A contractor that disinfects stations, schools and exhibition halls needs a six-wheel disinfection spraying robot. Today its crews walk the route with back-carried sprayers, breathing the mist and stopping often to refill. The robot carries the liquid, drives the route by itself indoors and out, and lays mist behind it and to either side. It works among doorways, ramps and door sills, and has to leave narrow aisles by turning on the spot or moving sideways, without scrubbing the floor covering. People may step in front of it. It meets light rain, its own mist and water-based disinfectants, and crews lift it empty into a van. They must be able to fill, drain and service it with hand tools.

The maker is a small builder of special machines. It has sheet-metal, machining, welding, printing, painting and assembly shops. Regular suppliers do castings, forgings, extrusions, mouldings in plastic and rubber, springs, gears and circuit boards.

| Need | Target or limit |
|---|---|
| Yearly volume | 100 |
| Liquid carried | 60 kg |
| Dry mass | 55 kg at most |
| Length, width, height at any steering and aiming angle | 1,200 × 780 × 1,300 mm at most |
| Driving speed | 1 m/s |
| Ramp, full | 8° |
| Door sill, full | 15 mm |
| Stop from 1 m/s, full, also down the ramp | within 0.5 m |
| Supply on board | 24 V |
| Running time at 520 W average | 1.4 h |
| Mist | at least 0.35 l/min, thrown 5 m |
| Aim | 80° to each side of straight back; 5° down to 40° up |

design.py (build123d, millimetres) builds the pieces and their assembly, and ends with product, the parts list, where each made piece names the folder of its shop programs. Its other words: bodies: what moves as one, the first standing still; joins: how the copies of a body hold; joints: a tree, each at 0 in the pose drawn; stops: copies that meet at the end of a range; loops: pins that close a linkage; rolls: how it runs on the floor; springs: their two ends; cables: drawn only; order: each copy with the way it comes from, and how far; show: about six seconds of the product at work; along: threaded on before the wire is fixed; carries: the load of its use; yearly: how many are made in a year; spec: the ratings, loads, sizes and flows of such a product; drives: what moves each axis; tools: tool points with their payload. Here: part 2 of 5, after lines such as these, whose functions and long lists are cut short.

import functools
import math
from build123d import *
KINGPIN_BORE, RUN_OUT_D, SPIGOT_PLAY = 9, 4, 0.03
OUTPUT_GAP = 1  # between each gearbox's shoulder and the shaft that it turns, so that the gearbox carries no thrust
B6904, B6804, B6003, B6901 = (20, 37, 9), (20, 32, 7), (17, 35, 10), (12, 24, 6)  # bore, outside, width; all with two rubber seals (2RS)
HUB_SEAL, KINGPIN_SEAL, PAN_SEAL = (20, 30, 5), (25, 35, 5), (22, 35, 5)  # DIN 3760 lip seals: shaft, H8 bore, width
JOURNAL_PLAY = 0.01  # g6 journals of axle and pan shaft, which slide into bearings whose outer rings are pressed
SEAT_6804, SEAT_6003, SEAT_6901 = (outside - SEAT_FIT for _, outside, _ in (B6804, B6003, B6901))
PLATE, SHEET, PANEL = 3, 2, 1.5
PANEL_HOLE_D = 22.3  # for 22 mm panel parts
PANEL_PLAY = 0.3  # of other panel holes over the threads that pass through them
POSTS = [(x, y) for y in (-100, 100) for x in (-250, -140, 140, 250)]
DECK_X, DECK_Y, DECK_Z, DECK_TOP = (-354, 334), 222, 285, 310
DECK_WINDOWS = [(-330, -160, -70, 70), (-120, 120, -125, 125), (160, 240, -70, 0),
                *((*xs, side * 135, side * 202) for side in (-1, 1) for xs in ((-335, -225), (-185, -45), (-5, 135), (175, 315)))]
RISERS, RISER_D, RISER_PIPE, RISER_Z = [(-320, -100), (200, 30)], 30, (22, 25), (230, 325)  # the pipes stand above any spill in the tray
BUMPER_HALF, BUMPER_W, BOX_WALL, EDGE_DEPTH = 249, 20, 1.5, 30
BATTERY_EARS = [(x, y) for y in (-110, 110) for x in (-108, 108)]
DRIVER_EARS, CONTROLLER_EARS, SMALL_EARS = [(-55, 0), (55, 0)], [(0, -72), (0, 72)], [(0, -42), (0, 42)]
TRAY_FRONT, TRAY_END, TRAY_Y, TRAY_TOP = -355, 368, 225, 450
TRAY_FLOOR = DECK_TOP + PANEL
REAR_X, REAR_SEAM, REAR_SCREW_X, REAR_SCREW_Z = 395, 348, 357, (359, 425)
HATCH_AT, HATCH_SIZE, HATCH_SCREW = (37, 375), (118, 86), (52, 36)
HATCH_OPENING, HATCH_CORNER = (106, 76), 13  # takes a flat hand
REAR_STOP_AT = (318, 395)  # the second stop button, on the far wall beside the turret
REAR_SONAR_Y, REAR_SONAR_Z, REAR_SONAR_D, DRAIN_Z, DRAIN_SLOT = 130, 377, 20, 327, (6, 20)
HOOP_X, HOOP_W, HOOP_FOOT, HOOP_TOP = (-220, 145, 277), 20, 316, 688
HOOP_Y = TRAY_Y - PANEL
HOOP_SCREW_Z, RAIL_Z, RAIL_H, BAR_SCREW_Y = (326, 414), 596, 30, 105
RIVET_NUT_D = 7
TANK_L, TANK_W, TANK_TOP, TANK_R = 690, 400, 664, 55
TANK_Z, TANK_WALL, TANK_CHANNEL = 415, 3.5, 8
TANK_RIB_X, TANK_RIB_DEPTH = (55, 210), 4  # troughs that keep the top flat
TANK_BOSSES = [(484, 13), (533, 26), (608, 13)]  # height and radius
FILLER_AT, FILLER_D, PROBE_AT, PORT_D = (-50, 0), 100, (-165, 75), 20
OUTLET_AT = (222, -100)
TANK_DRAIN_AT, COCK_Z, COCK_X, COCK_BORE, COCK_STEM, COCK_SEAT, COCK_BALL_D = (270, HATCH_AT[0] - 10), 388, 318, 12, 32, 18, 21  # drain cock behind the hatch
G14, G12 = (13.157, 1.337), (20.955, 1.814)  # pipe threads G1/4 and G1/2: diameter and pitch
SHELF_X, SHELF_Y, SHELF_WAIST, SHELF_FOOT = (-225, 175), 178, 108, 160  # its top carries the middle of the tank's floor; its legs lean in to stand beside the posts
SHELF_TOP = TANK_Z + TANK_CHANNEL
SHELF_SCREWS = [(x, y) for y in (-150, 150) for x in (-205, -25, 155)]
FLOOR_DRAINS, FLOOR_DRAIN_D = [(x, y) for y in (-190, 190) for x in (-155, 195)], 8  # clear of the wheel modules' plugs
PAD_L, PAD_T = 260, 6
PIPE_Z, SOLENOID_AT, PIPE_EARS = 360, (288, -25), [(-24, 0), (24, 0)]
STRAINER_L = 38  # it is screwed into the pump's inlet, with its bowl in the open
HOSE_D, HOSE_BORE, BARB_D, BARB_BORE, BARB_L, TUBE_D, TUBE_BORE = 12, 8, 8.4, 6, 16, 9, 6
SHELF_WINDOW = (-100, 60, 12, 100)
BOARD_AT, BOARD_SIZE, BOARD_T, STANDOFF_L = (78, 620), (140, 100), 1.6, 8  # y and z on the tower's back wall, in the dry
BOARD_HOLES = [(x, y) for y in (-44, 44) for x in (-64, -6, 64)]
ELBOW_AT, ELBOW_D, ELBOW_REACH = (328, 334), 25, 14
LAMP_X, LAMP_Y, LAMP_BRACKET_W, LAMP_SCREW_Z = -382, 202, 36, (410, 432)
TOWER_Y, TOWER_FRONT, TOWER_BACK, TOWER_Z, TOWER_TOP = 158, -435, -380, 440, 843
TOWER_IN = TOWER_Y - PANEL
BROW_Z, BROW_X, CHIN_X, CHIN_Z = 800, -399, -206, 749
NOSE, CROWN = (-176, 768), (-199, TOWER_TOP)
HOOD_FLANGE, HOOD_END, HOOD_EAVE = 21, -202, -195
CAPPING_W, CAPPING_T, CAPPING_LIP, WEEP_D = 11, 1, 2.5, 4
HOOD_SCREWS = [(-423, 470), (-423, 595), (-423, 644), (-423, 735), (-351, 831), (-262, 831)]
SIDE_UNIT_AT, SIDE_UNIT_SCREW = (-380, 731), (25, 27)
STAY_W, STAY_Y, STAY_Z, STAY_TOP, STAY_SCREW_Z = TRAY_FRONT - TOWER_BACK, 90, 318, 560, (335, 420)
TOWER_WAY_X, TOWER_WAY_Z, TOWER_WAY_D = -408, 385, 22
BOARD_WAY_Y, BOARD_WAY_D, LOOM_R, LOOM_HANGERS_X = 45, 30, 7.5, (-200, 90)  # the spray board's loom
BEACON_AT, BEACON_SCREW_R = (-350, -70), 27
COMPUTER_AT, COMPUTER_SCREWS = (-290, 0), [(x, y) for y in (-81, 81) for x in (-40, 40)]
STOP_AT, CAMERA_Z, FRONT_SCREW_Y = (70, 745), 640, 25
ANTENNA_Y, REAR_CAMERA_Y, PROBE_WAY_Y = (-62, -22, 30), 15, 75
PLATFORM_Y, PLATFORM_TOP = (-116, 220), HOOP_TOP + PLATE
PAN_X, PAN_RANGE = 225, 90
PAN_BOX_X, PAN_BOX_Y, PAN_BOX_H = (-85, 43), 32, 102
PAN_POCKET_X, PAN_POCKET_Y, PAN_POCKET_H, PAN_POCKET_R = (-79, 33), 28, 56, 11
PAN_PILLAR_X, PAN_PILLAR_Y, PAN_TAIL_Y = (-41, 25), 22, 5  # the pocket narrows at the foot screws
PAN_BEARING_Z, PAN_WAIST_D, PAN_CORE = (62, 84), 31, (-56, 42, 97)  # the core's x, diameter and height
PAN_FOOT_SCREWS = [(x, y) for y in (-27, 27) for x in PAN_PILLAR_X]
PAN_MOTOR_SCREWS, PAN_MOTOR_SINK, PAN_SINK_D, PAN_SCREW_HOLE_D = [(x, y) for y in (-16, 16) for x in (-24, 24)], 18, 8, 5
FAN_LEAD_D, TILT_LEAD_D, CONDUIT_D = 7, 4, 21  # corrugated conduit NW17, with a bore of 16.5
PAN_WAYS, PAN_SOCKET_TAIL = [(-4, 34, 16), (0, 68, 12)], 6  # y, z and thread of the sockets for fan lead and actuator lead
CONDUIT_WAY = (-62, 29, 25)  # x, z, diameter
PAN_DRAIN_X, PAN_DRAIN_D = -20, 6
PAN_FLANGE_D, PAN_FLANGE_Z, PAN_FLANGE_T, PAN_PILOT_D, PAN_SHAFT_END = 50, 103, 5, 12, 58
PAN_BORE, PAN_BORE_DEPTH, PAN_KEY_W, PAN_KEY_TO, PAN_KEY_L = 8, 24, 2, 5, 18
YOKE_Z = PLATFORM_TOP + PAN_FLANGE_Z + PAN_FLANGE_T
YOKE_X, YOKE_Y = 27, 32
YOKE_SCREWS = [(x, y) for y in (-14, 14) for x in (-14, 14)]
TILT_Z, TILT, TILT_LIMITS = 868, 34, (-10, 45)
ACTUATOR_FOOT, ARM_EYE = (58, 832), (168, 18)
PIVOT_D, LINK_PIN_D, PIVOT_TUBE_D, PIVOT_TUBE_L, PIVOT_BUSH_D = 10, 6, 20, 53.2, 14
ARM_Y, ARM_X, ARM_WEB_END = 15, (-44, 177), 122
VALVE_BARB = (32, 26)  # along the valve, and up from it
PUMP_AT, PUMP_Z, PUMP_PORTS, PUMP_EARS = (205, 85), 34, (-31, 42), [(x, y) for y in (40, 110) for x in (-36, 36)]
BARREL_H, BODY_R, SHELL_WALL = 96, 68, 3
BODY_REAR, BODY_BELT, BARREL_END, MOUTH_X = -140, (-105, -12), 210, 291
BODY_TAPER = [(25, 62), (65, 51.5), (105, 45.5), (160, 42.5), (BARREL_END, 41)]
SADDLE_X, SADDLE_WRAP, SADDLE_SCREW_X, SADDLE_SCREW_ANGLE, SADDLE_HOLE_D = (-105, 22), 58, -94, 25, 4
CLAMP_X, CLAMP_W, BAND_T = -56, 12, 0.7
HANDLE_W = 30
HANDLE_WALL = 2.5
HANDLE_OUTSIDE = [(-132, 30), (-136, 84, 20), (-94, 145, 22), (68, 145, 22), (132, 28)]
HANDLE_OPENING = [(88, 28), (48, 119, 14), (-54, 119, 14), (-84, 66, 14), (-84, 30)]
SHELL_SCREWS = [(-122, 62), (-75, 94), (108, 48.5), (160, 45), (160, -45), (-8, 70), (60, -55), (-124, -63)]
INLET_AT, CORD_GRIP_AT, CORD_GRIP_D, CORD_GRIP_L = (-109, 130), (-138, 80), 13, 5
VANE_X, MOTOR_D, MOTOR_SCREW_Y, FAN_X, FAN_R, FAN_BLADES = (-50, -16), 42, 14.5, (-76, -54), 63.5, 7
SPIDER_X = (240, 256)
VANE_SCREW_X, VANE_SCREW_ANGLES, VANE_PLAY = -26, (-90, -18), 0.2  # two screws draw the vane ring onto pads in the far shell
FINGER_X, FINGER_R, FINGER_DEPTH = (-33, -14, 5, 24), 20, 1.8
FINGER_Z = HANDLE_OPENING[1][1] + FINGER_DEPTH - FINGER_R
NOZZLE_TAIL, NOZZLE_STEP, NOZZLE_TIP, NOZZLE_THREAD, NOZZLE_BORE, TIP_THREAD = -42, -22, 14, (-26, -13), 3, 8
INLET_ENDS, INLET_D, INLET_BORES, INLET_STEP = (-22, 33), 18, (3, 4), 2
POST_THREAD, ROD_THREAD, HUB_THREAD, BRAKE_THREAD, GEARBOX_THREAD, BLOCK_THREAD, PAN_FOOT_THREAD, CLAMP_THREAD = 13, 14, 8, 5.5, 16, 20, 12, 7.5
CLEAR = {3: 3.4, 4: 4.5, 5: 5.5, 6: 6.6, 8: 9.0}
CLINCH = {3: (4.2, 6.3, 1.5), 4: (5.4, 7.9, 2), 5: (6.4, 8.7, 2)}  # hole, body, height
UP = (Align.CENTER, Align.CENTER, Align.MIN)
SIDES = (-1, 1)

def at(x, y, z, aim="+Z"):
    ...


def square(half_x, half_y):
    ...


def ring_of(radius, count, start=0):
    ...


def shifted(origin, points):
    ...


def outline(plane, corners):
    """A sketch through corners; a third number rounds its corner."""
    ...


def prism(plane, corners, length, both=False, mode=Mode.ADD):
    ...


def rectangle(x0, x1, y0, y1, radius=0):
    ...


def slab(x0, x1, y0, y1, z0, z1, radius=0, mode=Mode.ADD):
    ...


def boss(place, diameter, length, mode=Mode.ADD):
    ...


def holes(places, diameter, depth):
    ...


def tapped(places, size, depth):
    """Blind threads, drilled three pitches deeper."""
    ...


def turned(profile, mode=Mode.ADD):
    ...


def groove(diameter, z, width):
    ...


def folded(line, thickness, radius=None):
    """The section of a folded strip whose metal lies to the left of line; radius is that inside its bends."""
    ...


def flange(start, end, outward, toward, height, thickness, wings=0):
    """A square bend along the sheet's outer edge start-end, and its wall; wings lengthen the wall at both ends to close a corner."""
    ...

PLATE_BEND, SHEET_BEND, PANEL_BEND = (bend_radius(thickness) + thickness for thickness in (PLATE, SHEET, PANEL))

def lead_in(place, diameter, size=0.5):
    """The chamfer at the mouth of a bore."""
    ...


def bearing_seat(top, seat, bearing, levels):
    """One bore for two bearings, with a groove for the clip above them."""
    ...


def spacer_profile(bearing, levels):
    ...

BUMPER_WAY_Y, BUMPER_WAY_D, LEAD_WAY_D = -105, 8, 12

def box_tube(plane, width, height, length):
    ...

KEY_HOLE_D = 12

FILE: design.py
def make_tube_plug():
    with BuildPart() as plug:  # its ribs are drawn as they lie squeezed in the tube
        slab(-BUMPER_W / 2, BUMPER_W / 2, -BUMPER_W / 2, BUMPER_W / 2, 0, 3, 2)
        slab(BOX_WALL - BUMPER_W / 2, BUMPER_W / 2 - BOX_WALL, BOX_WALL - BUMPER_W / 2, BUMPER_W / 2 - BOX_WALL, -10, 0, 1)
    return plug.part


def make_deck():
    with BuildPart() as deck:
        front, rear, y = DECK_X[0] + SHEET_BEND, DECK_X[1] - SHEET_BEND, DECK_Y - SHEET_BEND
        slab(front, rear, -y, y, DECK_TOP - SHEET, DECK_TOP)
        for side, x in zip(SIDES, (front, rear)):
            flange((front + 1, side * y, DECK_TOP), (rear - 1, side * y, DECK_TOP), (0, side, 0), (0, 0, -1), DECK_TOP - DECK_Z, SHEET, wings=SHEET_BEND + 1)
            flange((x, 1 - y, DECK_TOP), (x, y - 1, DECK_TOP), (side, 0, 0), (0, 0, -1), DECK_TOP - DECK_Z, SHEET)
        holes([at(*p, DECK_TOP) for p in POSTS], CLEAR[6], SHEET)
        holes([at(*p, DECK_TOP) for p in RISERS], RISER_D, SHEET)
        holes([at(*p, DECK_TOP) for p in TRAY_FLOOR_SCREWS], CLINCH[5][0], SHEET)
        for window in DECK_WINDOWS:
            slab(*window, DECK_TOP - SHEET, DECK_TOP, 12, Mode.SUBTRACT)
    return deck.part


# ---------------------------------------------------------------- Tray, hoops and tank
TRAY_FLOOR_SCREWS = [*SHELF_SCREWS, *shifted(SOLENOID_AT, PIPE_EARS)]
TRAY_FRONT_SCREWS = [*((side * STAY_Y, z) for side in SIDES for z in STAY_SCREW_Z), *((side * LAMP_Y, z) for side in SIDES for z in LAMP_SCREW_Z)]
HATCH_SCREWS = shifted(HATCH_AT, square(*HATCH_SCREW))


def make_tray():
    with BuildPart() as tray:
        x, y, height = TRAY_FRONT + PANEL_BEND, TRAY_Y - PANEL_BEND, TRAY_TOP - DECK_TOP
        slab(x, TRAY_END, -y, y, DECK_TOP, TRAY_FLOOR)
        flange((x, 1 - y, DECK_TOP), (x, y - 1, DECK_TOP), (-1, 0, 0), (0, 0, 1), height, PANEL, wings=PANEL + 0.5)
        for side in SIDES:
            flange((x + 1, side * y, DECK_TOP), (TRAY_END, side * y, DECK_TOP), (0, side, 0), (0, 0, 1), height, PANEL)
            slab(TRAY_FRONT, x + 1, side * HOOP_Y, side * TRAY_Y, DECK_TOP + PANEL_BEND + PANEL, TRAY_TOP)
            holes([at(hoop, side * TRAY_Y, z, "+Y") for hoop in HOOP_X for z in HOOP_SCREW_Z], CLEAR[5], PANEL)
            holes([at(REAR_SCREW_X, side * TRAY_Y, z, "+Y") for z in REAR_SCREW_Z], CLINCH[4][0], PANEL)
        holes([at(ELBOW_AT[0], -TRAY_Y, ELBOW_AT[1], "+Y")], ELBOW_D + PANEL_PLAY, PANEL)
        holes([at(REAR_STOP_AT[0], TRAY_Y, REAR_STOP_AT[1], "+Y")], PANEL_HOLE_D, PANEL)
        holes([at(TRAY_FRONT, *p, "+X") for p in TRAY_FRONT_SCREWS], CLINCH[5][0], PANEL)
        holes([at(TRAY_FRONT, 0, TOWER_WAY_Z, "+X")], TOWER_WAY_D, PANEL)
        holes([at(TRAY_FRONT, BOARD_WAY_Y, TOWER_WAY_Z, "+X")], BOARD_WAY_D, PANEL)
        holes([at(*p, DECK_TOP) for p in POSTS], CLEAR[6], PANEL)
        holes([at(*p, DECK_TOP) for p in RISERS], RISER_D, PANEL)
        holes([at(*p, DECK_TOP) for p in TRAY_FLOOR_SCREWS], CLEAR[5], PANEL)
        holes([at(*p, DECK_TOP) for p in FLOOR_DRAINS], FLOOR_DRAIN_D, PANEL)
    return tray.part


def make_rear_cover():
    with BuildPart() as cover:
        y, low, high = TRAY_Y + PANEL - PANEL_BEND, DECK_TOP + PANEL_BEND, TRAY_TOP - PANEL_BEND
        slab(REAR_X - PANEL, REAR_X, -y, y, low, high)
        flange((REAR_X, 1 - y, low), (REAR_X, y - 1, low), (0, 0, -1), (-1, 0, 0), REAR_X - TRAY_END - 1, PANEL)
        flange((REAR_X, 1 - y, high), (REAR_X, y - 1, high), (0, 0, 1), (-1, 0, 0), 42, PANEL)
        for side in SIDES:
            flange((REAR_X, side * y, low + 1), (REAR_X, side * y, high - 1), (0, side, 0), (-1, 0, 0), REAR_X - REAR_SEAM, PANEL, wings=PANEL_BEND + 1)
            holes([at(REAR_SCREW_X, side * TRAY_Y, z, "+Y") for z in REAR_SCREW_Z], CLEAR[4], PANEL)
            holes([at(REAR_X, side * REAR_SONAR_Y, REAR_SONAR_Z, "+X")], REAR_SONAR_D + PANEL_PLAY, PANEL)
            for half in SIDES:
                prism(Plane.YZ.offset(REAR_X), shifted((side * REAR_SONAR_Y, DRAIN_Z), rectangle(*sorted(half * y for y in DRAIN_SLOT), -2, 2)), -PANEL, mode=Mode.SUBTRACT)
        with BuildSketch(Plane.YZ.offset(REAR_X)) as opening:
            with Locations(HATCH_AT):
                Rectangle(*HATCH_OPENING)
            chamfer(opening.vertices(), HATCH_CORNER)
        extrude(opening.sketch, amount=-PANEL, mode=Mode.SUBTRACT)
        holes([at(REAR_X, *p, "+X") for p in HATCH_SCREWS], CLINCH[4][0], PANEL)
    return cover.part


def make_hatch():
    with BuildPart() as hatch:
        with BuildSketch(Plane.YZ) as blank:
            RectangleRounded(*HATCH_SIZE, 4)
            with Locations(*square(*HATCH_SCREW)):
                Circle(CLEAR[4] / 2, mode=Mode.SUBTRACT)
        extrude(blank.sketch, amount=PANEL)
    return hatch.part


def make_shelf():
    with BuildPart() as shelf:
        y, top = SHELF_Y - SHEET, SHELF_TOP - SHEET
        line = [(-SHELF_FOOT, TRAY_FLOOR), (-SHELF_WAIST, TRAY_FLOOR), (-y, top), (y, top), (SHELF_WAIST, TRAY_FLOOR), (SHELF_FOOT, TRAY_FLOOR)]
        prism(Plane.YZ.offset(SHELF_X[0]), folded(line, SHEET), SHELF_X[1] - SHELF_X[0])
        holes([at(*p, TRAY_FLOOR) for p in SHELF_SCREWS], CLEAR[5], SHEET)
        lean = math.degrees(math.atan2(y - SHELF_WAIST, top - TRAY_FLOOR))
        for side in SIDES:
            leg = Plane(Location((0, side * SHELF_WAIST, TRAY_FLOOR), (90 - side * lean, 0, 0)))
            prism(leg, rectangle(*SHELF_WINDOW, 4), 2 * SHEET, both=True, mode=Mode.SUBTRACT)
    return shelf.part


HOOP_MID_Y, HOOP_MID_Z = HOOP_Y - HOOP_W / 2, HOOP_TOP - HOOP_W / 2


def make_hoop_post():
    with BuildPart() as post:
        box_tube(Plane.XY.offset(HOOP_FOOT), HOOP_W, HOOP_W, HOOP_TOP - HOOP_FOOT)
        split(bisect_by=Plane((0, 0, HOOP_MID_Z), z_dir=(0, -1, 1)), keep=Keep.BOTTOM)
        holes([at(0, HOOP_W / 2, z, "+Y") for z in (*HOOP_SCREW_Z, RAIL_Z)], RIVET_NUT_D, BOX_WALL)
    return post.part


def make_hoop_bar():
    with BuildPart() as bar:
        box_tube(Plane.XZ.offset(-HOOP_Y), HOOP_W, HOOP_W, 2 * HOOP_Y)
        for side in SIDES:
            split(bisect_by=Plane((0, side * HOOP_MID_Y, 0), z_dir=(0, side, -1)), keep=Keep.BOTTOM)
        holes([at(0, side * BAR_SCREW_Y, HOOP_W / 2) for side in SIDES], RIVET_NUT_D, BOX_WALL)
    return bar.part


def make_side_rail():
    with BuildPart() as rail:
        prism(Plane.XZ, rectangle(HOOP_X[0] - HOOP_W / 2, HOOP_X[2] + HOOP_W / 2, -RAIL_H / 2, RAIL_H / 2, 2), PLATE)
        holes([at(x, 0, 0, "+Y") for x in HOOP_X], CLEAR[5], PLATE)
    return rail.part


def make_tank_pad():
    with BuildPart() as pad:
        Box(HOOP_W - 2, PAD_L, PAD_T, align=UP)
    return pad.part


@functools.cache
def tank_body(inset):
    with BuildPart() as body:
        slab(inset - TANK_L / 2, TANK_L / 2 - inset, inset - TANK_W / 2, TANK_W / 2 - inset, TANK_Z + inset, TANK_TOP - inset)
        fillet(body.edges(), TANK_R - inset)
        left, right, top = SHELF_X[0] - 3 - inset / 4, SHELF_X[1] + 3 + inset / 4, SHELF_TOP + inset  # channel that sits astride the shelf
        prism(Plane.XZ, [(left - 35, top - 20), (right + 35, top - 20), (right, top, 12 + inset), (left, top, 12 + inset)], TANK_W, both=True, mode=Mode.SUBTRACT)
        floor, half = TANK_TOP - TANK_RIB_DEPTH - inset, 12 + inset / 4
        for x in TANK_RIB_X:
            prism(Plane.XZ, [(x - half - 20, floor + 10), (x - half, floor, 8 + inset), (x + half, floor, 8 + inset), (x + half + 20, floor + 10)], TANK_W, both=True, mode=Mode.SUBTRACT)
        for z, radius in TANK_BOSSES:
            with Locations(at(TANK_L / 2 - 18 - inset, 0, z, "+X")):
                Cone(radius + 22 - 0.4 * inset, radius - 0.4 * inset, 22, align=UP)
    return body.part


def make_tank():
    with BuildPart() as tank:
        add(tank_body(0))
        add(tank_body(TANK_WALL), mode=Mode.SUBTRACT)
        holes([at(*FILLER_AT, TANK_TOP)], FILLER_D, 2 * TANK_WALL)
        holes([at(*PROBE_AT, TANK_TOP), at(*OUTLET_AT, TANK_Z), at(*TANK_DRAIN_AT, TANK_Z)], PORT_D, 2 * TANK_WALL)
    return tank.part


def make_lamp_bracket():
    with BuildPart() as bracket:
        line = [(LAMP_X - 13, TRAY_TOP), (TRAY_FRONT - PLATE, TRAY_TOP), (TRAY_FRONT - PLATE, LAMP_SCREW_Z[0] - 10)]
        prism(Plane.XZ, folded(line, PLATE), LAMP_BRACKET_W / 2, both=True)
        holes([at(TRAY_FRONT, 0, z, "+X") for z in LAMP_SCREW_Z], CLEAR[5], PLATE)
        holes([at(LAMP_X, 0, TRAY_TOP)], CLEAR[6], PLATE)
    return bracket.part


def make_spray_board():
    with BuildPart() as board:
        Box(*BOARD_SIZE, BOARD_T, align=UP)
        holes([at(x, y, 0) for x, y in BOARD_HOLES], 3.2, BOARD_T)
    return board.part


# ---------------------------------------------------------------- Tower
def facing(a, b, y):
    """The middle of the tower's face from a to b, looking outward."""
    lean = math.degrees(math.atan2(b[1] - a[1], a[0] - b[0]))
    return Location(((a[0] + b[0]) / 2, y, (a[1] + b[1]) / 2), (0, lean, 0))


ANTENNA_SEATS = [facing((CHIN_X, CHIN_Z), NOSE, y) for y in ANTENNA_Y]
REAR_CAMERA_SEAT, PROBE_WAY = facing(NOSE, CROWN, REAR_CAMERA_Y), facing(NOSE, CROWN, PROBE_WAY_Y)
SIDE_UNIT_SCREWS = shifted(SIDE_UNIT_AT, square(*SIDE_UNIT_SCREW))
BEACON_SCREWS = shifted(BEACON_AT, ring_of(BEACON_SCREW_R, 3))
FRONT_SCREWS = [(side * FRONT_SCREW_Y, CAMERA_Z) for side in SIDES]
BOARD = Location(Plane((TOWER_BACK - STANDOFF_L, *BOARD_AT), (0, -1, 0), (-1, 0, 0)))
STANDOFF_SEATS = [BOARD * Pos(x, y, -STANDOFF_L) for x, y in BOARD_HOLES]
WEEP_HOLES = [(x, side * (TOWER_IN - 12)) for side in SIDES for x in (TOWER_WAY_X, HOOP_X[0] - 22)]
HOOD_FOOT = TOWER_Z + PANEL + 0.5
HOOD_LINE = [(HOOD_EAVE, TOWER_TOP), (BROW_X, TOWER_TOP), (TOWER_FRONT, BROW_Z), (TOWER_FRONT, HOOD_FOOT)]


def make_tower_side():
    with BuildPart() as side:
        prism(Plane.XZ, [(TOWER_FRONT, TOWER_Z), (TOWER_BACK, TOWER_Z, PANEL_BEND), (TOWER_BACK, HOOP_TOP, PANEL), (CHIN_X, HOOP_TOP, PANEL_BEND), (CHIN_X, CHIN_Z, PANEL),
                         (*NOSE, PANEL_BEND), CROWN, (BROW_X, TOWER_TOP, PANEL_BEND), (TOWER_FRONT, BROW_Z, PANEL_BEND)], PANEL)
        holes([at(x, 0, z, "+Y") for x, z in HOOD_SCREWS + SIDE_UNIT_SCREWS], CLEAR[4], PANEL)
    return side.part


def make_tower_back():
    with BuildPart() as back:
        under_eave = Vector(CROWN) + (Vector(NOSE) - Vector(CROWN)).normalized() * (PANEL + 0.5)
        line = [(TOWER_FRONT, TOWER_Z), (TOWER_BACK, TOWER_Z), (TOWER_BACK, HOOP_TOP), (CHIN_X, HOOP_TOP), (CHIN_X, CHIN_Z), NOSE, under_eave]
        prism(Plane.XZ, folded(line, PANEL), TOWER_IN, both=True)
        holes([at(TOWER_WAY_X, 0, TOWER_Z)], TOWER_WAY_D, PANEL)
        holes([at(TOWER_WAY_X, BOARD_WAY_Y, TOWER_Z)], BOARD_WAY_D, PANEL)
        holes([at(x, y, TOWER_Z if x < TOWER_BACK else HOOP_TOP) for x, y in WEEP_HOLES], WEEP_D, PANEL)
        holes(STANDOFF_SEATS, CLINCH[3][0], PANEL)
        holes([at(HOOP_X[0], side * BAR_SCREW_Y, HOOP_TOP) for side in SIDES], CLEAR[5], PANEL)
        holes([at(*p, HOOP_TOP) for p in shifted(COMPUTER_AT, COMPUTER_SCREWS)], CLINCH[4][0], PANEL)
        holes(ANTENNA_SEATS, 6.5, PANEL + 1)
        holes([PROBE_WAY], LEAD_WAY_D, PANEL + 1)
        holes([REAR_CAMERA_SEAT], 12.5, PANEL + 1)
    return back.part


def make_tower_hood():
    with BuildPart() as hood:
        y, foot = TOWER_IN - PANEL_BEND, HOOD_FOOT
        brow = [(BROW_X + 12.5, TOWER_TOP), (BROW_X, TOWER_TOP), (TOWER_FRONT, BROW_Z), (TOWER_FRONT, BROW_Z - 12.5)]
        prism(Plane.XZ, folded(brow, PANEL), TOWER_IN - 0.3, both=True)  # without flanges, the brow reaches to the sides
        for line in ([(HOOD_EAVE, TOWER_TOP), brow[0]], [brow[-1], (TOWER_FRONT, foot)]):
            prism(Plane.XZ, folded(line, PANEL), y, both=True)
        for side in SIDES:
            flange((TOWER_FRONT, side * y, foot), (TOWER_FRONT, side * y, BROW_Z - 14), (0, side, 0), (1, 0, 0), HOOD_FLANGE, PANEL)
            flange((BROW_X + 14, side * y, TOWER_TOP), (HOOD_END, side * y, TOWER_TOP), (0, side, 0), (0, 0, -1), HOOD_FLANGE, PANEL)
            holes([at(x, side * TOWER_IN, z, "+Y") for x, z in HOOD_SCREWS], CLINCH[4][0], PANEL)
        holes([at(*p, TOWER_TOP) for p in BEACON_SCREWS], CLEAR[4], PANEL)
        holes([at(TOWER_FRONT, *p, "+X") for p in FRONT_SCREWS], CLEAR[4], PANEL)
        holes([at(*BEACON_AT, TOWER_TOP), at(TOWER_FRONT, 0, CAMERA_Z, "+X")], 12, PANEL)
        holes([at(TOWER_FRONT, *STOP_AT, "+X")], PANEL_HOLE_D, PANEL)
    return hood.part


def make_hood_capping(side):
    """A rubber angle from eave to foot: it roofs the joint between hood and side, the brow's slit and the bends' reliefs, and laps down the side's outer face."""
    with BuildPart() as capping:
        outside = Plane.XZ.offset(-side * (TOWER_Y + CAPPING_T))
        prism(outside, folded(HOOD_LINE[::-1], CAPPING_T, PANEL_BEND), side * (CAPPING_W + CAPPING_T))
        prism(outside, folded(HOOD_LINE, CAPPING_LIP, PANEL_BEND - CAPPING_LIP), side * CAPPING_T)
    return capping.part


def make_eave_seal():
    with BuildPart() as seal:  # sponge under the roof, which the back's upper edge squeezes by a third
        top, slope = TOWER_TOP - PANEL, (NOSE[0] - CROWN[0]) / (CROWN[1] - NOSE[1])
        x = CROWN[0] + PANEL * slope - 0.3
        prism(Plane.XZ, [(x - 4, top), (x - 4 + 6 * slope, top - 6), (x + 6 * slope, top - 6), (x, top)], TOWER_IN - PANEL_BEND, both=True)
    return seal.part


def make_tower_stay():
    with BuildPart() as stay:
        box_tube(Plane.XY.offset(STAY_Z), STAY_W, STAY_W, STAY_TOP - STAY_Z)
        holes([at(STAY_W / 2, 0, z, "+X") for z in STAY_SCREW_Z], CLEAR[5], BOX_WALL)
        holes([at(-STAY_W / 2, 0, z, "+X") for z in STAY_SCREW_Z], KEY_HOLE_D, BOX_WALL)
    return stay.part


# ---------------------------------------------------------------- Pan and tilt mount
PAN_CLIP_GROOVE, PAN_RUN_OUT_Z = (16.2, 1.1), PAN_SHAFT_END + PAN_KEY_L + 1  # groove for DIN 471 17
PAN_SHOULDER = PAN_BEARING_Z[1] + B6003[2]
PAN_FLANGE_TOP = PAN_FLANGE_Z + PAN_FLANGE_T
PAN_JOURNAL_R = (B6003[0] - JOURNAL_PLAY) / 2

PAN_SHAFT_PROFILE = [(0, PAN_SHAFT_END), (PAN_JOURNAL_R, PAN_SHAFT_END, 0.8), (PAN_JOURNAL_R, PAN_SHOULDER), (PAN_SEAL[0] / 2, PAN_SHOULDER, 0.6), (PAN_SEAL[0] / 2, PAN_FLANGE_Z),
                     (PAN_FLANGE_D / 2, PAN_FLANGE_Z, 0.5), (PAN_FLANGE_D / 2, PAN_FLANGE_TOP, 0.5), (PAN_PILOT_D / 2 - 0.12, PAN_FLANGE_TOP),
                     (PAN_PILOT_D / 2 - 0.12, PAN_FLANGE_TOP + PLATE, 0.5), (0, PAN_FLANGE_TOP + PLATE)]
PIVOT_TUBE_PROFILE = [(PIVOT_BUSH_D / 2, 0, 0.5), (PIVOT_TUBE_D / 2 - 0.1, 0, 0.5), (PIVOT_TUBE_D / 2 - 0.1, PIVOT_TUBE_L, 0.5), (PIVOT_BUSH_D / 2, PIVOT_TUBE_L, 0.5)]
SPACER_L = YOKE_Y - PLATE - 12.4
SPACER_PROFILE = rectangle(3.1, 6, 0, SPACER_L)
E_CLIPS = {PIVOT_D: (8, 16, 1.0), LINK_PIN_D: (5, 11, 0.7)}  # DIN 6799: groove, outside, thickness
PINS = {"pivot": (PIVOT_D, 2 * YOKE_Y + 0.6), "foot": (LINK_PIN_D, 2 * YOKE_Y + 0.6), "rod": (LINK_PIN_D, 2 * ARM_Y + 0.6)}  # diameter, grip
PLATFORM_SCREWS = [(x, side * BAR_SCREW_Y) for side in SIDES for x in HOOP_X[1:]]
PAN_BOX_OUTLINE = rectangle(*PAN_BOX_X, -PAN_BOX_Y, PAN_BOX_Y, 3)
PAN_POCKET_SIDE = [(PAN_POCKET_X[0], PAN_POCKET_Y, PAN_POCKET_R), (PAN_PILLAR_X[0] - 13, PAN_POCKET_Y, PAN_POCKET_R), (PAN_PILLAR_X[0] - 5, PAN_PILLAR_Y),
                   (PAN_PILLAR_X[0] + 5, PAN_PILLAR_Y), (PAN_PILLAR_X[0] + 13, PAN_POCKET_Y, PAN_POCKET_R), (PAN_PILLAR_X[1] - 14, PAN_POCKET_Y, PAN_POCKET_R),
                   (PAN_PILLAR_X[1] - 6, PAN_PILLAR_Y), (PAN_POCKET_X[1], PAN_PILLAR_Y, PAN_POCKET_R)]
PAN_POCKET_OUTLINE = [(x, -y, *radius) for x, y, *radius in PAN_POCKET_SIDE] + PAN_POCKET_SIDE[::-1]
ARM_TOP = BARREL_H - BODY_R - SHEET
SADDLE_SEATS = [Rot(180 + side * SADDLE_SCREW_ANGLE, 0, 0) * Pos(SADDLE_SCREW_X, 0, BODY_R + SHEET) for side in SIDES]


def make_platform():
    with BuildPart() as platform:
        slab(HOOP_X[1] - HOOP_W / 2, HOOP_X[2] + HOOP_W / 2, *PLATFORM_Y, HOOP_TOP, PLATFORM_TOP, 5)
        holes([at(*p, HOOP_TOP) for p in PLATFORM_SCREWS + shifted((PAN_X, 0), PAN_FOOT_SCREWS)], CLEAR[5], PLATE)
        holes([at(*p, HOOP_TOP) for p in shifted(PUMP_AT, PUMP_EARS)], CLINCH[4][0], PLATE)
        holes([at(PAN_X + PAN_DRAIN_X, 0, HOOP_TOP)], PAN_DRAIN_D, PLATE)
    return platform.part


def make_pan_housing():
    with BuildPart() as housing:
        prism(Plane.XY, PAN_BOX_OUTLINE, PAN_BOX_H)
        prism(Plane.XY, PAN_POCKET_OUTLINE, PAN_POCKET_H, mode=Mode.SUBTRACT)
        holes([at(PAN_CORE[0], 0, 0)], *PAN_CORE[1:])
        Hole(PAN_WAIST_D / 2, PAN_BOX_H)
        bearing_seat(PAN_BOX_H, SEAT_6003, B6003, PAN_BEARING_Z)
        lead_in(at(0, 0, PAN_BOX_H), SEAT_6003)
        motor_screws = [at(x, y, PAN_BOX_H) for x, y in PAN_MOTOR_SCREWS]
        holes(motor_screws, PAN_SCREW_HOLE_D, PAN_BOX_H - PAN_POCKET_H)
        holes(motor_screws, PAN_SINK_D, PAN_MOTOR_SINK)
        tapped([at(x, y, 0) for x, y in PAN_FOOT_SCREWS], 5, PAN_FOOT_THREAD)
        for y, z, diameter in PAN_WAYS:
            holes([at(PAN_BOX_X[0], y, z, "+X")], diameter, 12)
        holes([at(CONDUIT_WAY[0], -PAN_BOX_Y, CONDUIT_WAY[1], "+Y")], CONDUIT_WAY[2], 14)
    return housing.part


def make_pan_spacer():
    with BuildPart() as spacer:
        turned(spacer_profile(B6003, PAN_BEARING_Z))
    return spacer.part


def make_pan_shaft():
    with BuildPart() as shaft:
        turned(PAN_SHAFT_PROFILE)
        groove(PAN_CLIP_GROOVE[0], PAN_BEARING_Z[0] - PAN_CLIP_GROOVE[1], PAN_CLIP_GROOVE[1])
        holes([at(0, 0, PAN_SHAFT_END)], PAN_BORE, PAN_BORE_DEPTH)
        slab(0, PAN_KEY_TO, -PAN_KEY_W / 2, PAN_KEY_W / 2, PAN_SHAFT_END, PAN_SHAFT_END + PAN_KEY_L, mode=Mode.SUBTRACT)
        holes([at(B6003[0] / 2, 0, PAN_RUN_OUT_Z, "+X")], RUN_OUT_D, B6003[0] / 2)  # the keyway's cutter runs out here
        holes([at(x, y, PAN_FLANGE_TOP) for x, y in YOKE_SCREWS], 4, PAN_FLANGE_T)
    return shaft.part


def make_yoke_base():
    with BuildPart() as base:
        slab(-YOKE_X, YOKE_X, PLATE - YOKE_Y, YOKE_Y - PLATE, YOKE_Z, YOKE_Z + PLATE)
        holes([at(0, 0, YOKE_Z)], PAN_PILOT_D, PLATE)
        holes([at(*p, YOKE_Z) for p in YOKE_SCREWS], CLEAR[4], PLATE)
    return base.part


def make_yoke_cheek():
    with BuildPart() as cheek:
        (x, z), knee = ACTUATOR_FOOT, YOKE_Z + 20
        prism(Plane.XZ, [(-YOKE_X, YOKE_Z), (YOKE_X, YOKE_Z), (YOKE_X, knee, 4), (x + 12, knee, 10), (x + 12, z + 10, 10), (YOKE_X, z + 20, 4), (YOKE_X, TILT_Z + 6, 10),
                         (0, TILT_Z + 32, 14), (-YOKE_X, TILT_Z + 6, 10)], PLATE)
        holes([at(0, 0, TILT_Z, "+Y")], PIVOT_D, PLATE)
        holes([at(x, 0, z, "+Y")], LINK_PIN_D, PLATE)
    return cheek.part


def make_cradle_arm():
    with BuildPart() as arm:
        knee, flat = ARM_TOP - SHEET_BEND - 1, ARM_TOP - 16
        prism(Plane.YZ.offset(ARM_X[0]), folded([(ARM_Y, knee), (ARM_Y, ARM_TOP), (-ARM_Y, ARM_TOP), (-ARM_Y, knee)], SHEET), ARM_WEB_END - ARM_X[0])
        cheek = [(ARM_X[0], knee), (ARM_X[0], flat, 4), (-20, -16, 10), (20, -16, 10), (50, flat, 10), (ARM_X[1], flat - 1, 7), (ARM_X[1], ARM_TOP + 1, 7),
                 (ARM_WEB_END + 20, ARM_TOP + 1, 4), (ARM_WEB_END + 10, knee, 4)]
        for y in (ARM_Y - SHEET, -ARM_Y):
            prism(Plane.XZ.offset(y), cheek, SHEET)
        holes([at(0, 0, 0, "+Y")], PIVOT_TUBE_D, ARM_Y)
        holes([at(ARM_EYE[0], 0, ARM_EYE[1], "+Y")], LINK_PIN_D, ARM_Y)
    return arm.part


def sector(inner, outer, half_angle, middle, start, length, mode=Mode.ADD):
    """A piece of a sleeve about the barrel's axis; middle is 0 at the top."""
    with BuildSketch(Rot(middle - half_angle, 0, 0) * Plane.XZ) as wall:
        Polygon(*rectangle(start, start + length, inner, outer), align=None)
    revolve(wall.sketch, Axis.X, 2 * half_angle, mode=mode)


def make_saddle():
    with BuildPart() as saddle:
        sector(BODY_R, BODY_R + SHEET, SADDLE_WRAP, 180, SADDLE_X[0], SADDLE_X[1] - SADDLE_X[0])
        holes(SADDLE_SEATS, SADDLE_HOLE_D, SHEET + 1)
    return saddle.part


def make_pivot_tube():
    with BuildPart() as tube:
        turned(PIVOT_TUBE_PROFILE)
    return tube.part


def pin_profile(name):
    diameter, grip = PINS[name]
    return [(0, -3), (diameter / 2 + 2, -3, 0.6), (diameter / 2 + 2, 0), (diameter / 2 - 0.02, 0), (diameter / 2 - 0.02, grip + 3.5, 0.5), (0, grip + 3.5)]


def pin_groove(name):
    diameter, grip = PINS[name]
    return E_CLIPS[diameter][0], grip, E_CLIPS[diameter][2] + 0.05


def make_pin(name):
    with BuildPart() as pin:
        turned(pin_profile(name))
        groove(*pin_groove(name))
    return pin.part


def make_actuator_spacer():
    with BuildPart() as spacer:
        turned(SPACER_PROFILE)
    return spacer.part


def make_pan_motor():
    with BuildPart() as motor:
        slab(-30, 30, -21, 21, PAN_POCKET_H - 36, PAN_POCKET_H, 9)
        boss(at(-20, PAN_TAIL_Y, PAN_POCKET_H - 18, "-X"), 31, 42)
        holes([at(x, y, PAN_POCKET_H) for x, y in PAN_MOTOR_SCREWS], 4, 10)
        holes([at(0, 0, PAN_POCKET_H)], 12.1, 10.1)
        holes([at(0, 0, PAN_POCKET_H - 7)], 16.1, 3.03)  # the output's own bearing
    return motor.part


def make_pan_output():
    with BuildPart() as shaft:
        top, shoulder = PAN_SHAFT_END + PAN_KEY_L - 0.5, PAN_SHAFT_END - OUTPUT_GAP
        turned([(0, PAN_POCKET_H - 10), (8, PAN_POCKET_H - 10), (8, PAN_POCKET_H - 4), (6, PAN_POCKET_H - 4), (6, shoulder),
                (PAN_BORE / 2 - 0.015, shoulder), (PAN_BORE / 2 - 0.015, top, 0.5), (0, top)])
        slab(0, PAN_KEY_TO - 0.2, 0.015 - PAN_KEY_W / 2, PAN_KEY_W / 2 - 0.015, PAN_SHAFT_END, top - 1)
    return shaft.part


def make_actuator_case():
    with BuildPart() as case:
        prism(Plane.XZ, rectangle(-10, 22, -37, 11, 6), 12, both=True)
        prism(Plane.YZ.offset(22), rectangle(-10, 10, -11, 11, 5), 79)
        boss(at(22, 0, -24, "+X"), 24, 58)
        holes([at(101, 0, 0, "+X")], 12.1, 77)
        holes([at(0, 0, 0, "+Y")], LINK_PIN_D + 0.02, 12)
    return case.part


def make_actuator_rod():
    with BuildPart() as rod:
        boss(at(0, 0, 0, "-X"), 12, 85)
        boss(at(0, -12.7, 0, "+Y"), 14, 25.4)
        holes([at(0, 0, 0, "+Y")], LINK_PIN_D + 0.02, 13)
    return rod.part


def make_clamp_worm():
    with BuildPart() as worm:
        slab(-7, 7, -BODY_R - 12, -BODY_R, -11, 11, 3)
        boss(at(0, -BODY_R - 7.5, 11), 8, 9)
        holes([at(0, 0, 0, "+X")], 2 * (BODY_R + SHEET + BAND_T), CLAMP_W)
    return worm.part


# ---------------------------------------------------------------- Fogger
DUCT_R = BODY_R - SHELL_WALL
MUZZLE_BEAD = (198, 202)
CORD_GRIP = at(CORD_GRIP_AT[0], 0, CORD_GRIP_AT[1], "+X")
VANE_SEATS = [Rot(angle, 0, 0) * Pos(VANE_SCREW_X, 0, BODY_R - 0.5) for angle in VANE_SCREW_ANGLES]
INLET_INSIDE = [(2.7, INLET_ENDS[0]), (3.3, -18), (3.3, -10), (8, -10, 0.5), (8, 0), (INLET_D / 2, 0)]
INLET_OUTSIDE = [(INLET_D / 2, 16, 1.5), (4.4, 16), (4.4, 27), (3.7, INLET_ENDS[1])]
INLET_PASSAGE = [(INLET_BORES[1] / 2, INLET_ENDS[1]), (INLET_BORES[1] / 2, INLET_STEP), (INLET_BORES[0] / 2, INLET_STEP - 0.2)]
INLET_PROFILE = [(INLET_BORES[0] / 2, INLET_ENDS[0]), *INLET_INSIDE, *INLET_OUTSIDE, *INLET_PASSAGE]
INLET_GROOVES = [(6, -17, 7), (12, -7, 7), (8, 16, 10)]  # diameter, start and width: behind the tube's barb, for the shells, behind the hose's barb
NOZZLE_SHANK = [(2.7, NOZZLE_TAIL), (3.3, -37), (3.3, NOZZLE_THREAD[0]), (5, NOZZLE_THREAD[0], 0.8), (5, 0), (9, 0)]
NOZZLE_CONE = [(9, 6), (5, NOZZLE_TIP)]
NOZZLE_PROFILE = [(0, NOZZLE_TAIL), *NOZZLE_SHANK, *NOZZLE_CONE, (0, NOZZLE_TIP)]
NOZZLE_GROOVE = (6, -36, 10)


@functools.cache
def fogger_body(inset):
    """The round body, inset from its skin."""
    with BuildPart() as body:
        with BuildSketch(Plane.XY) as half:
            with BuildLine():
                rear, belt = BODY_REAR + inset, BODY_R - inset
                taper = [(x, r - inset) for x, r in BODY_TAPER]
                Polyline(taper[-1], (BARREL_END, 0), (rear, 0), (rear, 42))
                Spline((rear, 42), (BODY_BELT[0], belt), tangents=[(0, 1), (1, 0)])
                Line((BODY_BELT[0], belt), (BODY_BELT[1], belt))
                Spline((BODY_BELT[1], belt), *taper, tangents=[(1, 0), (1, -0.03)])
            make_face()
        revolve(half.sketch, Axis.X)
    return body.part.rotate(Axis.X, 205)


def inset_corners(corners, inset):
    """The corners of a clockwise outline, moved inward."""
    points, moved = [Vector(c[:2]) for c in corners], []
    for k, corner in enumerate(corners):
        before, after = (points[k] - points[k - 1]).normalized(), (points[(k + 1) % len(points)] - points[k]).normalized()
        point = points[k] + Vector(before.Y + after.Y, -before.X - after.X) * (inset / (1 + before.dot(after)))
        moved.append((point.X, point.Y, *(r + math.copysign(inset, before.cross(after).Z) for r in corner[2:])))
    return moved


@functools.cache
def fogger_handle(inset):
    with BuildPart() as handle:
        prism(Plane.XZ, inset_corners(HANDLE_OUTSIDE + HANDLE_OPENING, inset), HANDLE_W / 2 - inset, both=True)
        rims = [e for e in handle.edges() if abs(e.center().Y) > HANDLE_W / 2 - inset - 0.1 and e.center().Z > 40]
        fillet(rims, 9 - inset)
    return handle.part


@functools.cache
def raised_panel(corners, rise):
    with BuildPart() as panel:
        prism(Plane.XZ, corners, BODY_R + 10, both=True)
        add(fogger_body(-rise), mode=Mode.INTERSECT)
    return panel.part


@functools.cache
def handle_room():
    with BuildPart() as room:
        add(fogger_handle(HANDLE_WALL))
        for x in FINGER_X:  # the wall follows the finger hollows
            boss(at(x, -HANDLE_W, FINGER_Z, "+Y"), 2 * (FINGER_R + HANDLE_WALL), 2 * HANDLE_W, Mode.SUBTRACT)
        add(fogger_body(0.3), mode=Mode.SUBTRACT)
        prism(Plane.XZ, [(86, 36), (104, 36), (98, 56), (80, 56)], 11, both=True, mode=Mode.ADD)  # way of tube and lead into the duct
    return room.part


@functools.cache
def fogger_case():
    with BuildPart() as case:
        add(fogger_body(0))
        add(raised_panel(((-40, -27, 6), (70, -19, 16), (70, 19, 16), (-40, 27, 6)), 4))  # side cheeks
        add(raised_panel(((-128, -33, 8), (-98, -33, 8), (-98, 44, 8), (-128, 44, 8)), 5))  # intake pods
        sector(BODY_R - 1, BODY_R + SHEET, 179.5 - SADDLE_WRAP, 0, CLAMP_X - CLAMP_W / 2 - 1, CLAMP_W + 2)  # land for the clamp
        add(fogger_handle(0))
        for x in FINGER_X:  # finger hollows under the grip
            boss(at(x, -HANDLE_W, FINGER_Z, "+Y"), 2 * FINGER_R, 2 * HANDLE_W, Mode.SUBTRACT)
        boss(at(INLET_AT[0], 0, INLET_AT[1], "+X"), 22, 24)
        add(fogger_body(SHELL_WALL), mode=Mode.SUBTRACT)
        add(handle_room(), mode=Mode.SUBTRACT)
        for x in (VANE_X[0] - 3.2, VANE_X[1] + 0.2):  # ribs that hold the vane ring
            revolve(outline(Plane.XY, rectangle(x, x + 3, DUCT_R - 2.5, DUCT_R + 1)), Axis.X)
        slab(VANE_X[0] - 1, VANE_X[0] + 8, -DUCT_R - 1, 2.5 - DUCT_R, -4, 4)  # key for the vane ring
        revolve(outline(Plane.XY, rectangle(MUZZLE_BEAD[1] + 0.2, BARREL_END, 35.8, 39)), Axis.X)
        for x, z in SHELL_SCREWS:
            boss(at(x, -10, z, "+Y"), 9, 20)
        for seat in SADDLE_SEATS:
            boss(seat * Pos(0, 0, -14), 9, 10)
        holes(SADDLE_SEATS, 2.8, 15)
        boss(at(INLET_AT[0], 0, INLET_AT[1], "+X"), 22, 6.8)  # seat of the inlet
        boss(at(INLET_AT[0] - 1, 0, INLET_AT[1], "+X"), 12.3, 9, Mode.SUBTRACT)
        boss(at(INLET_AT[0] + 6.8, 0, INLET_AT[1], "+X"), 16.6, 19, Mode.SUBTRACT)
        boss(at(INLET_AT[0], 0, INLET_AT[1], "-X"), 19, 12, Mode.SUBTRACT)
        boss(CORD_GRIP, 20, CORD_GRIP_L + HANDLE_WALL)  # runs on round the grip's inner flange into the handle's wall
        boss(CORD_GRIP, CORD_GRIP_D, CORD_GRIP_L, Mode.SUBTRACT)
        boss(CORD_GRIP * Pos(0, 0, CORD_GRIP_L), 17.5, 8, Mode.SUBTRACT)
        with BuildSketch(Plane.XZ) as louvres:
            with Locations((-113, 5.5)):
                with GridLocations(0, 10, 1, 7):
                    SlotOverall(19, 5.5)
        extrude(louvres.sketch, amount=BODY_R + 10, both=True, mode=Mode.SUBTRACT)
        with BuildSketch(Plane.YZ.offset(BODY_REAR - 1)) as grille:
            for k in range(-3, 4):
                with Locations((-21 + 1.2 * k * k / 2, 10 * k), (21 - 1.2 * k * k / 2, 10 * k)):
                    SlotOverall(34 - 1.2 * k * k, 7)
        extrude(grille.sketch, amount=SHELL_WALL + 3, mode=Mode.SUBTRACT)
    return case.part


def make_near_shell():
    with BuildPart() as shell:
        add(fogger_case())
        split(bisect_by=Plane.XZ, keep=Keep.TOP)
        holes([at(x, 0, z, "+Y") for x, z in SHELL_SCREWS], 2.3, 9)
    return shell.part


def make_far_shell():
    with BuildPart() as shell:
        add(fogger_case())
        split(bisect_by=Plane.XZ, keep=Keep.BOTTOM)
        holes([at(x, 0, z, "+Y") for x, z in SHELL_SCREWS], 3.2, 6)
        for x, z in SHELL_SCREWS:
            boss(at(x, 5, z, "+Y"), 6.2, 40, Mode.SUBTRACT)
        for angle, seat in zip(VANE_SCREW_ANGLES, VANE_SEATS):
            sector(DUCT_R - VANE_PLAY, DUCT_R + 1, 6, angle, VANE_SCREW_X - 6, 12)
            boss(seat, 7.5, 6, Mode.SUBTRACT)
        holes(VANE_SEATS, SADDLE_HOLE_D, 4)
    return shell.part


def make_muzzle():
    with BuildPart() as muzzle:
        start, bead = MUZZLE_BEAD
        revolve(outline(Plane.XY, [(start, 33), (start, 37.6), (bead, 37.6), (bead, 35.6), (BARREL_END + 0.2, 35.6), (BARREL_END + 0.2, 42), (214, 42), (215, 41), (233, 40.5),
                                   (234, 41.5), (237, 41.5), (238, 40), (285, 39), (286, 40), (MOUTH_X, 40, 1.4), (MOUTH_X, 36.5, 1.4), (225, 36.5), (215, 33)]), Axis.X)
        for side in SIDES:  # bayonet lugs for an extension tube
            boss(at(272, 0, side * 38, "+Z" if side > 0 else "-Z"), 8, 7)
            slab(220, 250, -3, 3, side * 39, side * 43.5, 2)
        with BuildSketch(Plane.YZ.offset(SPIDER_X[0])) as spider:
            Circle(26.5)
            Circle(25, mode=Mode.SUBTRACT)
            Circle(10)
            with PolarLocations(22, 12):  # vanes that carry the nozzle and keep fingers out
                Rectangle(31, 1.5)
            Circle(5.15, mode=Mode.SUBTRACT)
        extrude(spider.sketch, amount=SPIDER_X[1] - SPIDER_X[0])
    return muzzle.part


def make_vane_ring():
    with BuildPart() as ring:
        start, end = VANE_X
        revolve(outline(Plane.XY, rectangle(start, end, DUCT_R - 2.7, DUCT_R - VANE_PLAY)), Axis.X)
        revolve(outline(Plane.XY, [(start, 9), (start, 24), (start + 14, 24), (start + 14, MOTOR_D / 2 + 0.2), (start + 4, MOTOR_D / 2 + 0.2), (start + 4, 9)]), Axis.X)
        with BuildSketch(Plane.YZ.offset(start)) as vanes:
            with PolarLocations(43, 5):
                Rectangle(41, 2.5)
        extrude(vanes.sketch, amount=end - start)
        for seat in VANE_SEATS:
            boss(seat * Pos(0, 0, -16), 8, 12.5)
        holes(VANE_SEATS, 2.8, 14.5)
        slab(start - 1, start + 8.3, -DUCT_R - 1, 4 - DUCT_R, -4.2, 4.2, mode=Mode.SUBTRACT)  # notch for the shells' key
        holes([at(start, side * MOTOR_SCREW_Y, 0, "+X") for side in SIDES], CLEAR[4], 4)
    return ring.part


def make_fan():
    with BuildPart() as fan:  # its blades are drawn without camber
        start, end = FAN_X
        revolve(outline(Plane.XY, [(start, 0), (start, 24, 10), (end, 24), (end, 21), (start + 12, 21), (start + 12, 8), (end - 4, 8), (end - 4, 0)]), Axis.X)
        for k in range(FAN_BLADES):
            sections = []
            for radius, chord, pitch in ((21.5, 20, 60), (FAN_R + 0.5, 30, 76)):  # pitch from the axis
                with BuildSketch(Plane(Rot(360 * k / FAN_BLADES, 0, 0) * Pos(end - 9, 0, radius))) as section:
                    Rectangle(chord, 2, rotation=pitch)
                sections.append(section.sketch)
            loft(sections, ruled=True)
        boss(at(start, 0, 0, "+X"), 2 * FAN_R, end - start, Mode.INTERSECT)
        with BuildSketch(Plane.YZ.offset(start)) as bore:  # a flat carries the torque
            Circle(4.005)
            with Locations((0, 5.02)):
                Rectangle(10, 4, mode=Mode.SUBTRACT)
        extrude(bore.sketch, amount=end - start, mode=Mode.SUBTRACT)
    return fan.part


def make_fan_motor():
    with BuildPart() as motor:
        turned([(5.05, 0), (MOTOR_D / 2, 0, 0.5), (MOTOR_D / 2, 66, 3), (6, 66), (6, 72), (0, 72), (0, 10.1), (5.05, 10.1)])
        holes([at(0, side * MOTOR_SCREW_Y, 0) for side in SIDES], 4, 8)
    return motor.part


def make_fan_shaft():
    with BuildPart() as shaft:
        turned([(0, -41), (3, -41, 0.6), (3, -29), (4, -29), (4, -12), (5, -12), (5, 10), (0, 10)])
        slab(-5, -3, -5, 5, -29, -12, mode=Mode.SUBTRACT)
    return shaft.part


def make_nozzle():
    with BuildPart() as nozzle:
        turned(NOZZLE_PROFILE)
        groove(*NOZZLE_GROOVE)
        Hole(NOZZLE_BORE / 2)
        turned([(0, NOZZLE_STEP - 0.9), (2.5, NOZZLE_STEP), (2.5, NOZZLE_TIP), (0, NOZZLE_TIP)], Mode.SUBTRACT)
        holes([at(0, 0, NOZZLE_TIP)], 6, TIP_THREAD)
    return nozzle.part


def make_misting_tip():
    with BuildPart() as tip:  # open, so that the pump drives its air out when it primes; it stands above the tank and can't siphon
        turned([(1.5, -6), (3, -6, 0.5), (3, 0), (4.5, 0), (4.5, 6, 1.5), (0.4, 6), (0.4, 5), (1.5, 4)])
    return tip.part


def make_inlet():
    with BuildPart() as inlet:
        turned(INLET_PROFILE)
        for neck in INLET_GROOVES:
            groove(*neck)
    return inlet.part


# ---------------------------------------------------------------- Bought units
def ears(points, size, radius=7):
    """Mounting ears of a unit, 3 thick."""
    for x, y in points:
        slab(min(x, 0) - radius, max(x, 0) + radius, min(y, 0 if not x else y) - radius, max(y, 0 if not x else y) + radius, 0, 3, 3)
    holes([at(x, y, 0) for x, y in points], CLEAR[size], 3)


def make_battery():
    with BuildPart() as battery:
        slab(-100, 100, -145, 145, 0, 88, 8)
        ears(BATTERY_EARS, 5)
        slab(100, 112, 55, 85, 62, 82, 2)  # discharge and charge sockets
        slab(100, 108, -80, -60, 64, 80, 2)
    return battery.part


def make_wheel_driver():
    with BuildPart() as driver:
        slab(-48, 48, -70, 70, 0, 31, 3)
        ears(DRIVER_EARS, 5)
        with Locations((0, 0, 31)):
            with GridLocations(9, 0, 5, 1):
                Box(3, 80, 5, align=UP)
        for side in SIDES:
            slab(-20, 20, side * 70, side * 78, 10, 26)  # hub motor and steering sockets
            slab(side * 28, side * 44, -12, 12, 31, 36)  # supply and bus, in and out
    return driver.part


def make_motion_controller():
    with BuildPart() as controller:
        slab(-20, 20, -64, 64, 0, 34, 3)
        ears(CONTROLLER_EARS, 5)
        slab(-8, 8, -56, 56, 34, 39)
    return controller.part


def make_contactor():
    with BuildPart() as contactor:
        Cylinder(22, 34, align=UP)
        slab(-20, 20, -30, 30, 26, 40, 5)
        ears(SMALL_EARS, 5)
    return contactor.part


def make_release_button():
    with BuildPart() as button:
        turned([(0, -28), (11, -28), (11, 0), (14, 0), (14, 3, 1), (9, 3), (9, 5, 1), (0, 5)])
    return button.part


def make_socket(size, depth):
    """A sealed panel socket: its tail is threaded into or through the wall, and its nose takes the plug's coupling nut."""
    with BuildPart() as body:
        turned([(0, -depth), (size / 2, -depth, 0.5), (size / 2, 0), (size / 2 + 2.5, 0), (size / 2 + 2.5, 3), (size / 2 - 1, 3), (size / 2 - 1, 10, 0.5), (0, 10)])
    return body.part


def plug_way(size):
    """How far from the wall, and from the socket's axis, an angled plug's lead leaves."""
    return 11 + size / 2, size / 2 + 7


def make_plug(size):
    with BuildPart() as plug:
        out, reach = plug_way(size)
        turned([(size / 2 - 1, 4), (size / 2 + 2, 4, 0.5), (size / 2 + 2, 12, 0.5), (size / 2, 12), (size / 2, 11 + size, 3), (0, 11 + size), (0, 10), (size / 2 - 1, 10)])
        boss(at(0, 0, out, "+X"), size - 4, reach)
    return plug.part


def make_fuse_block():
    with BuildPart() as block:
        slab(-22, 22, -34, 34, 0, 30, 4)
        ears(SMALL_EARS, 5)
        with Locations((0, 0, 30)):
            with GridLocations(24, 11, 2, 4):
                Box(14, 5, 7, align=UP)
    return block.part


def make_main_breaker():
    with BuildPart() as breaker:
        turned([(0, -34), (11, -34), (11, 0), (17, 0), (17, 5, 1), (12, 5), (12, 9), (0, 9)])
        slab(-14, 14, -3.5, 3.5, 9, 19, 3)
    return breaker.part


def make_charge_socket():
    with BuildPart() as socket:
        turned([(0, -24), (11, -24), (11, 0), (14, 0), (14, 3), (11, 3), (11, 12, 1.5), (0, 12)])
    return socket.part


def make_strainer():
    with BuildPart() as strainer:
        turned([(0, -9), (G14[0] / 2, -9), (G14[0] / 2, 0), (10, 0), (10, STRAINER_L, 2), (BARB_D / 2, STRAINER_L), (BARB_D / 2, STRAINER_L + BARB_L), (0, STRAINER_L + BARB_L)])
        boss(at(0, 0, STRAINER_L / 2 + 1, "+Y"), 30, 16)
        boss(at(0, 16, STRAINER_L / 2 + 1, "+Y"), 32, 36)  # the bowl, which unscrews by hand
        Hole(BARB_BORE / 2)
    return strainer.part


def make_solenoid_valve():
    with BuildPart() as valve:
        slab(-15, 15, -15, 15, 0, PIPE_Z - TRAY_FLOOR - 14, 3)
        Cylinder(13, PIPE_Z - TRAY_FLOOR + 10, align=UP)
        ears(PIPE_EARS, 5)
        boss(at(0, -2 * BARB_L, PIPE_Z - TRAY_FLOOR, "+Y"), BARB_D, 4 * BARB_L)
        holes([at(0, 0, PIPE_Z - TRAY_FLOOR, "+Y")], BARB_BORE, 2 * BARB_L)
    return valve.part


def make_pump():
    with BuildPart() as pump:
        prism(Plane.XZ.offset(-25), rectangle(-31, 31, 3, 64, 10), 50)
        boss(at(0, 25, PUMP_Z, "+Y"), 56, 100)
        slab(-20, 20, 30, 120, 0, 10)
        ears(PUMP_EARS, 4)
        boss(at(30, 0, PUMP_Z, "+X"), 20, 12)
        holes([at(0, 0, PUMP_Z, "+X")], BARB_BORE, 50)
        holes([at(x, 0, PUMP_Z, "+X") for x in PUMP_PORTS], G14[0], 11)
    return pump.part


def make_valve_body():
    with BuildPart() as valve:
        turned([(3, -9), (G14[0] / 2, -9), (G14[0] / 2, 0), (10, 0), (10, 40, 2), (0, 40), (0, 36), (3, 36)])
        boss(at(-4, 0, VALVE_BARB[0], "-X"), BARB_D, VALVE_BARB[1] - 4)
        boss(at(0, 0, VALVE_BARB[0], "-X"), 5, VALVE_BARB[1], Mode.SUBTRACT)
        holes([at(0, -10, 20, "+Y")], 8.1, 5)
        holes([at(0, -6, 20, "+Y")], 10.1, 1.05)
    return valve.part


def make_valve_lever():
    with BuildPart() as lever:
        boss(at(0, 0, -5), 8, 9)
        boss(at(0, 0, -5), 10, 2)
        prism(Plane.XY.offset(1), [(-8, -7, 5), (42, -8, 5), (42, 8, 5), (-8, 7, 5)], 6)
    return lever.part


def make_filler_neck():
    with BuildPart() as neck:
        turned([(46, -8), (FILLER_D / 2, -8, 1), (FILLER_D / 2, 0), (62, 0), (62, 4), (55, 4), (55, 34, 1), (46, 34)])
    return neck.part


def make_filler_cap():
    with BuildPart() as cap:
        turned([(55, 12), (63, 12), (61, 38, 4), (0, 38), (0, 34), (55, 34)])
        with PolarLocations(64, 16):
            Cylinder(4, 40, align=UP, mode=Mode.SUBTRACT)
        Hole(1.5, 40)  # vent
    return cap.part


def make_level_probe():
    with BuildPart() as probe:
        turned([(0, -225), (5, -225), (5, -10), (PORT_D / 2 - 2.5, -10, 1), (PORT_D / 2 - 2.5, 2), (15, 2), (15, 7, 2), (0, 7)])
    return probe.part


def make_tank_outlet():
    with BuildPart() as outlet:
        drop = TANK_Z - PIPE_Z
        turned([(0, -drop - 9), (9, -drop - 9, 3), (9, -4), (18, -4), (18, 0), (PORT_D / 2, 0), (PORT_D / 2, TANK_WALL), (0, TANK_WALL)])
        boss(at(0, 0, -drop, "+X"), BARB_D, 10 + BARB_L)
        boss(at(0, 0, -drop - 4), 9, drop + 10, Mode.SUBTRACT)
        boss(at(0, 0, -drop, "+X"), BARB_BORE, 10 + BARB_L, Mode.SUBTRACT)
    return outlet.part


def make_tank_drain():
    with BuildPart() as drain:
        drop, length = TANK_Z - COCK_Z, COCK_X + 12 - TANK_DRAIN_AT[0]
        turned([(0, -drop - 12), (12, -drop - 12, 3), (12, -4), (18, -4), (18, 0), (PORT_D / 2, 0), (PORT_D / 2, TANK_WALL), (0, TANK_WALL)])
        boss(at(0, 0, -drop, "+X"), G12[0], length)
        boss(at(0, 0, -drop - 7), COCK_BORE + 2, drop + 12, Mode.SUBTRACT)
        boss(at(0, 0, -drop, "+X"), COCK_BORE, length, Mode.SUBTRACT)
    return drain.part


def make_drain_cock():
    with BuildPart() as cock:  # its tail takes a 16 mm hose through the open hatch
        turned([(G12[0] / 2, 0), (14, 0, 1), (14, 16), (15, 18), (15, 46, 2), (8, 46), (8, 70, 1), (COCK_BORE / 2, 70), (COCK_BORE / 2, 12), (G12[0] / 2, 12)])
        boss(at(0, 12, COCK_STEM, "+Y"), 16, COCK_SEAT - 12)
        boss(at(0, 0, COCK_STEM, "+Y"), 8.1, COCK_SEAT, Mode.SUBTRACT)
        holes([at(0, COCK_SEAT - 4, COCK_STEM, "+Y")], 10.1, 1.05)
        with Locations((0, 0, COCK_STEM)):
            Sphere(COCK_BALL_D / 2 + 0.05, mode=Mode.SUBTRACT)
    return cock.part


def make_cock_lever():
    with BuildPart() as lever:
        add(make_valve_lever())
        boss(at(0, 0, -COCK_SEAT), 8, COCK_SEAT)
        with Locations((0, 0, -COCK_SEAT)):
            Sphere(COCK_BALL_D / 2)
        holes([at(0, 0, -COCK_SEAT, "+X")], COCK_BORE, COCK_BALL_D)
    return lever.part


def make_conduit_elbow():
    with BuildPart() as elbow:
        turned([(0, -9), (ELBOW_D / 2, -9), (ELBOW_D / 2, 0), (14, 0), (14, 2 * ELBOW_REACH, 6), (0, 2 * ELBOW_REACH)])
        boss(at(0, 0, ELBOW_REACH, "-X"), CONDUIT_D + 4, 20)
    return elbow.part
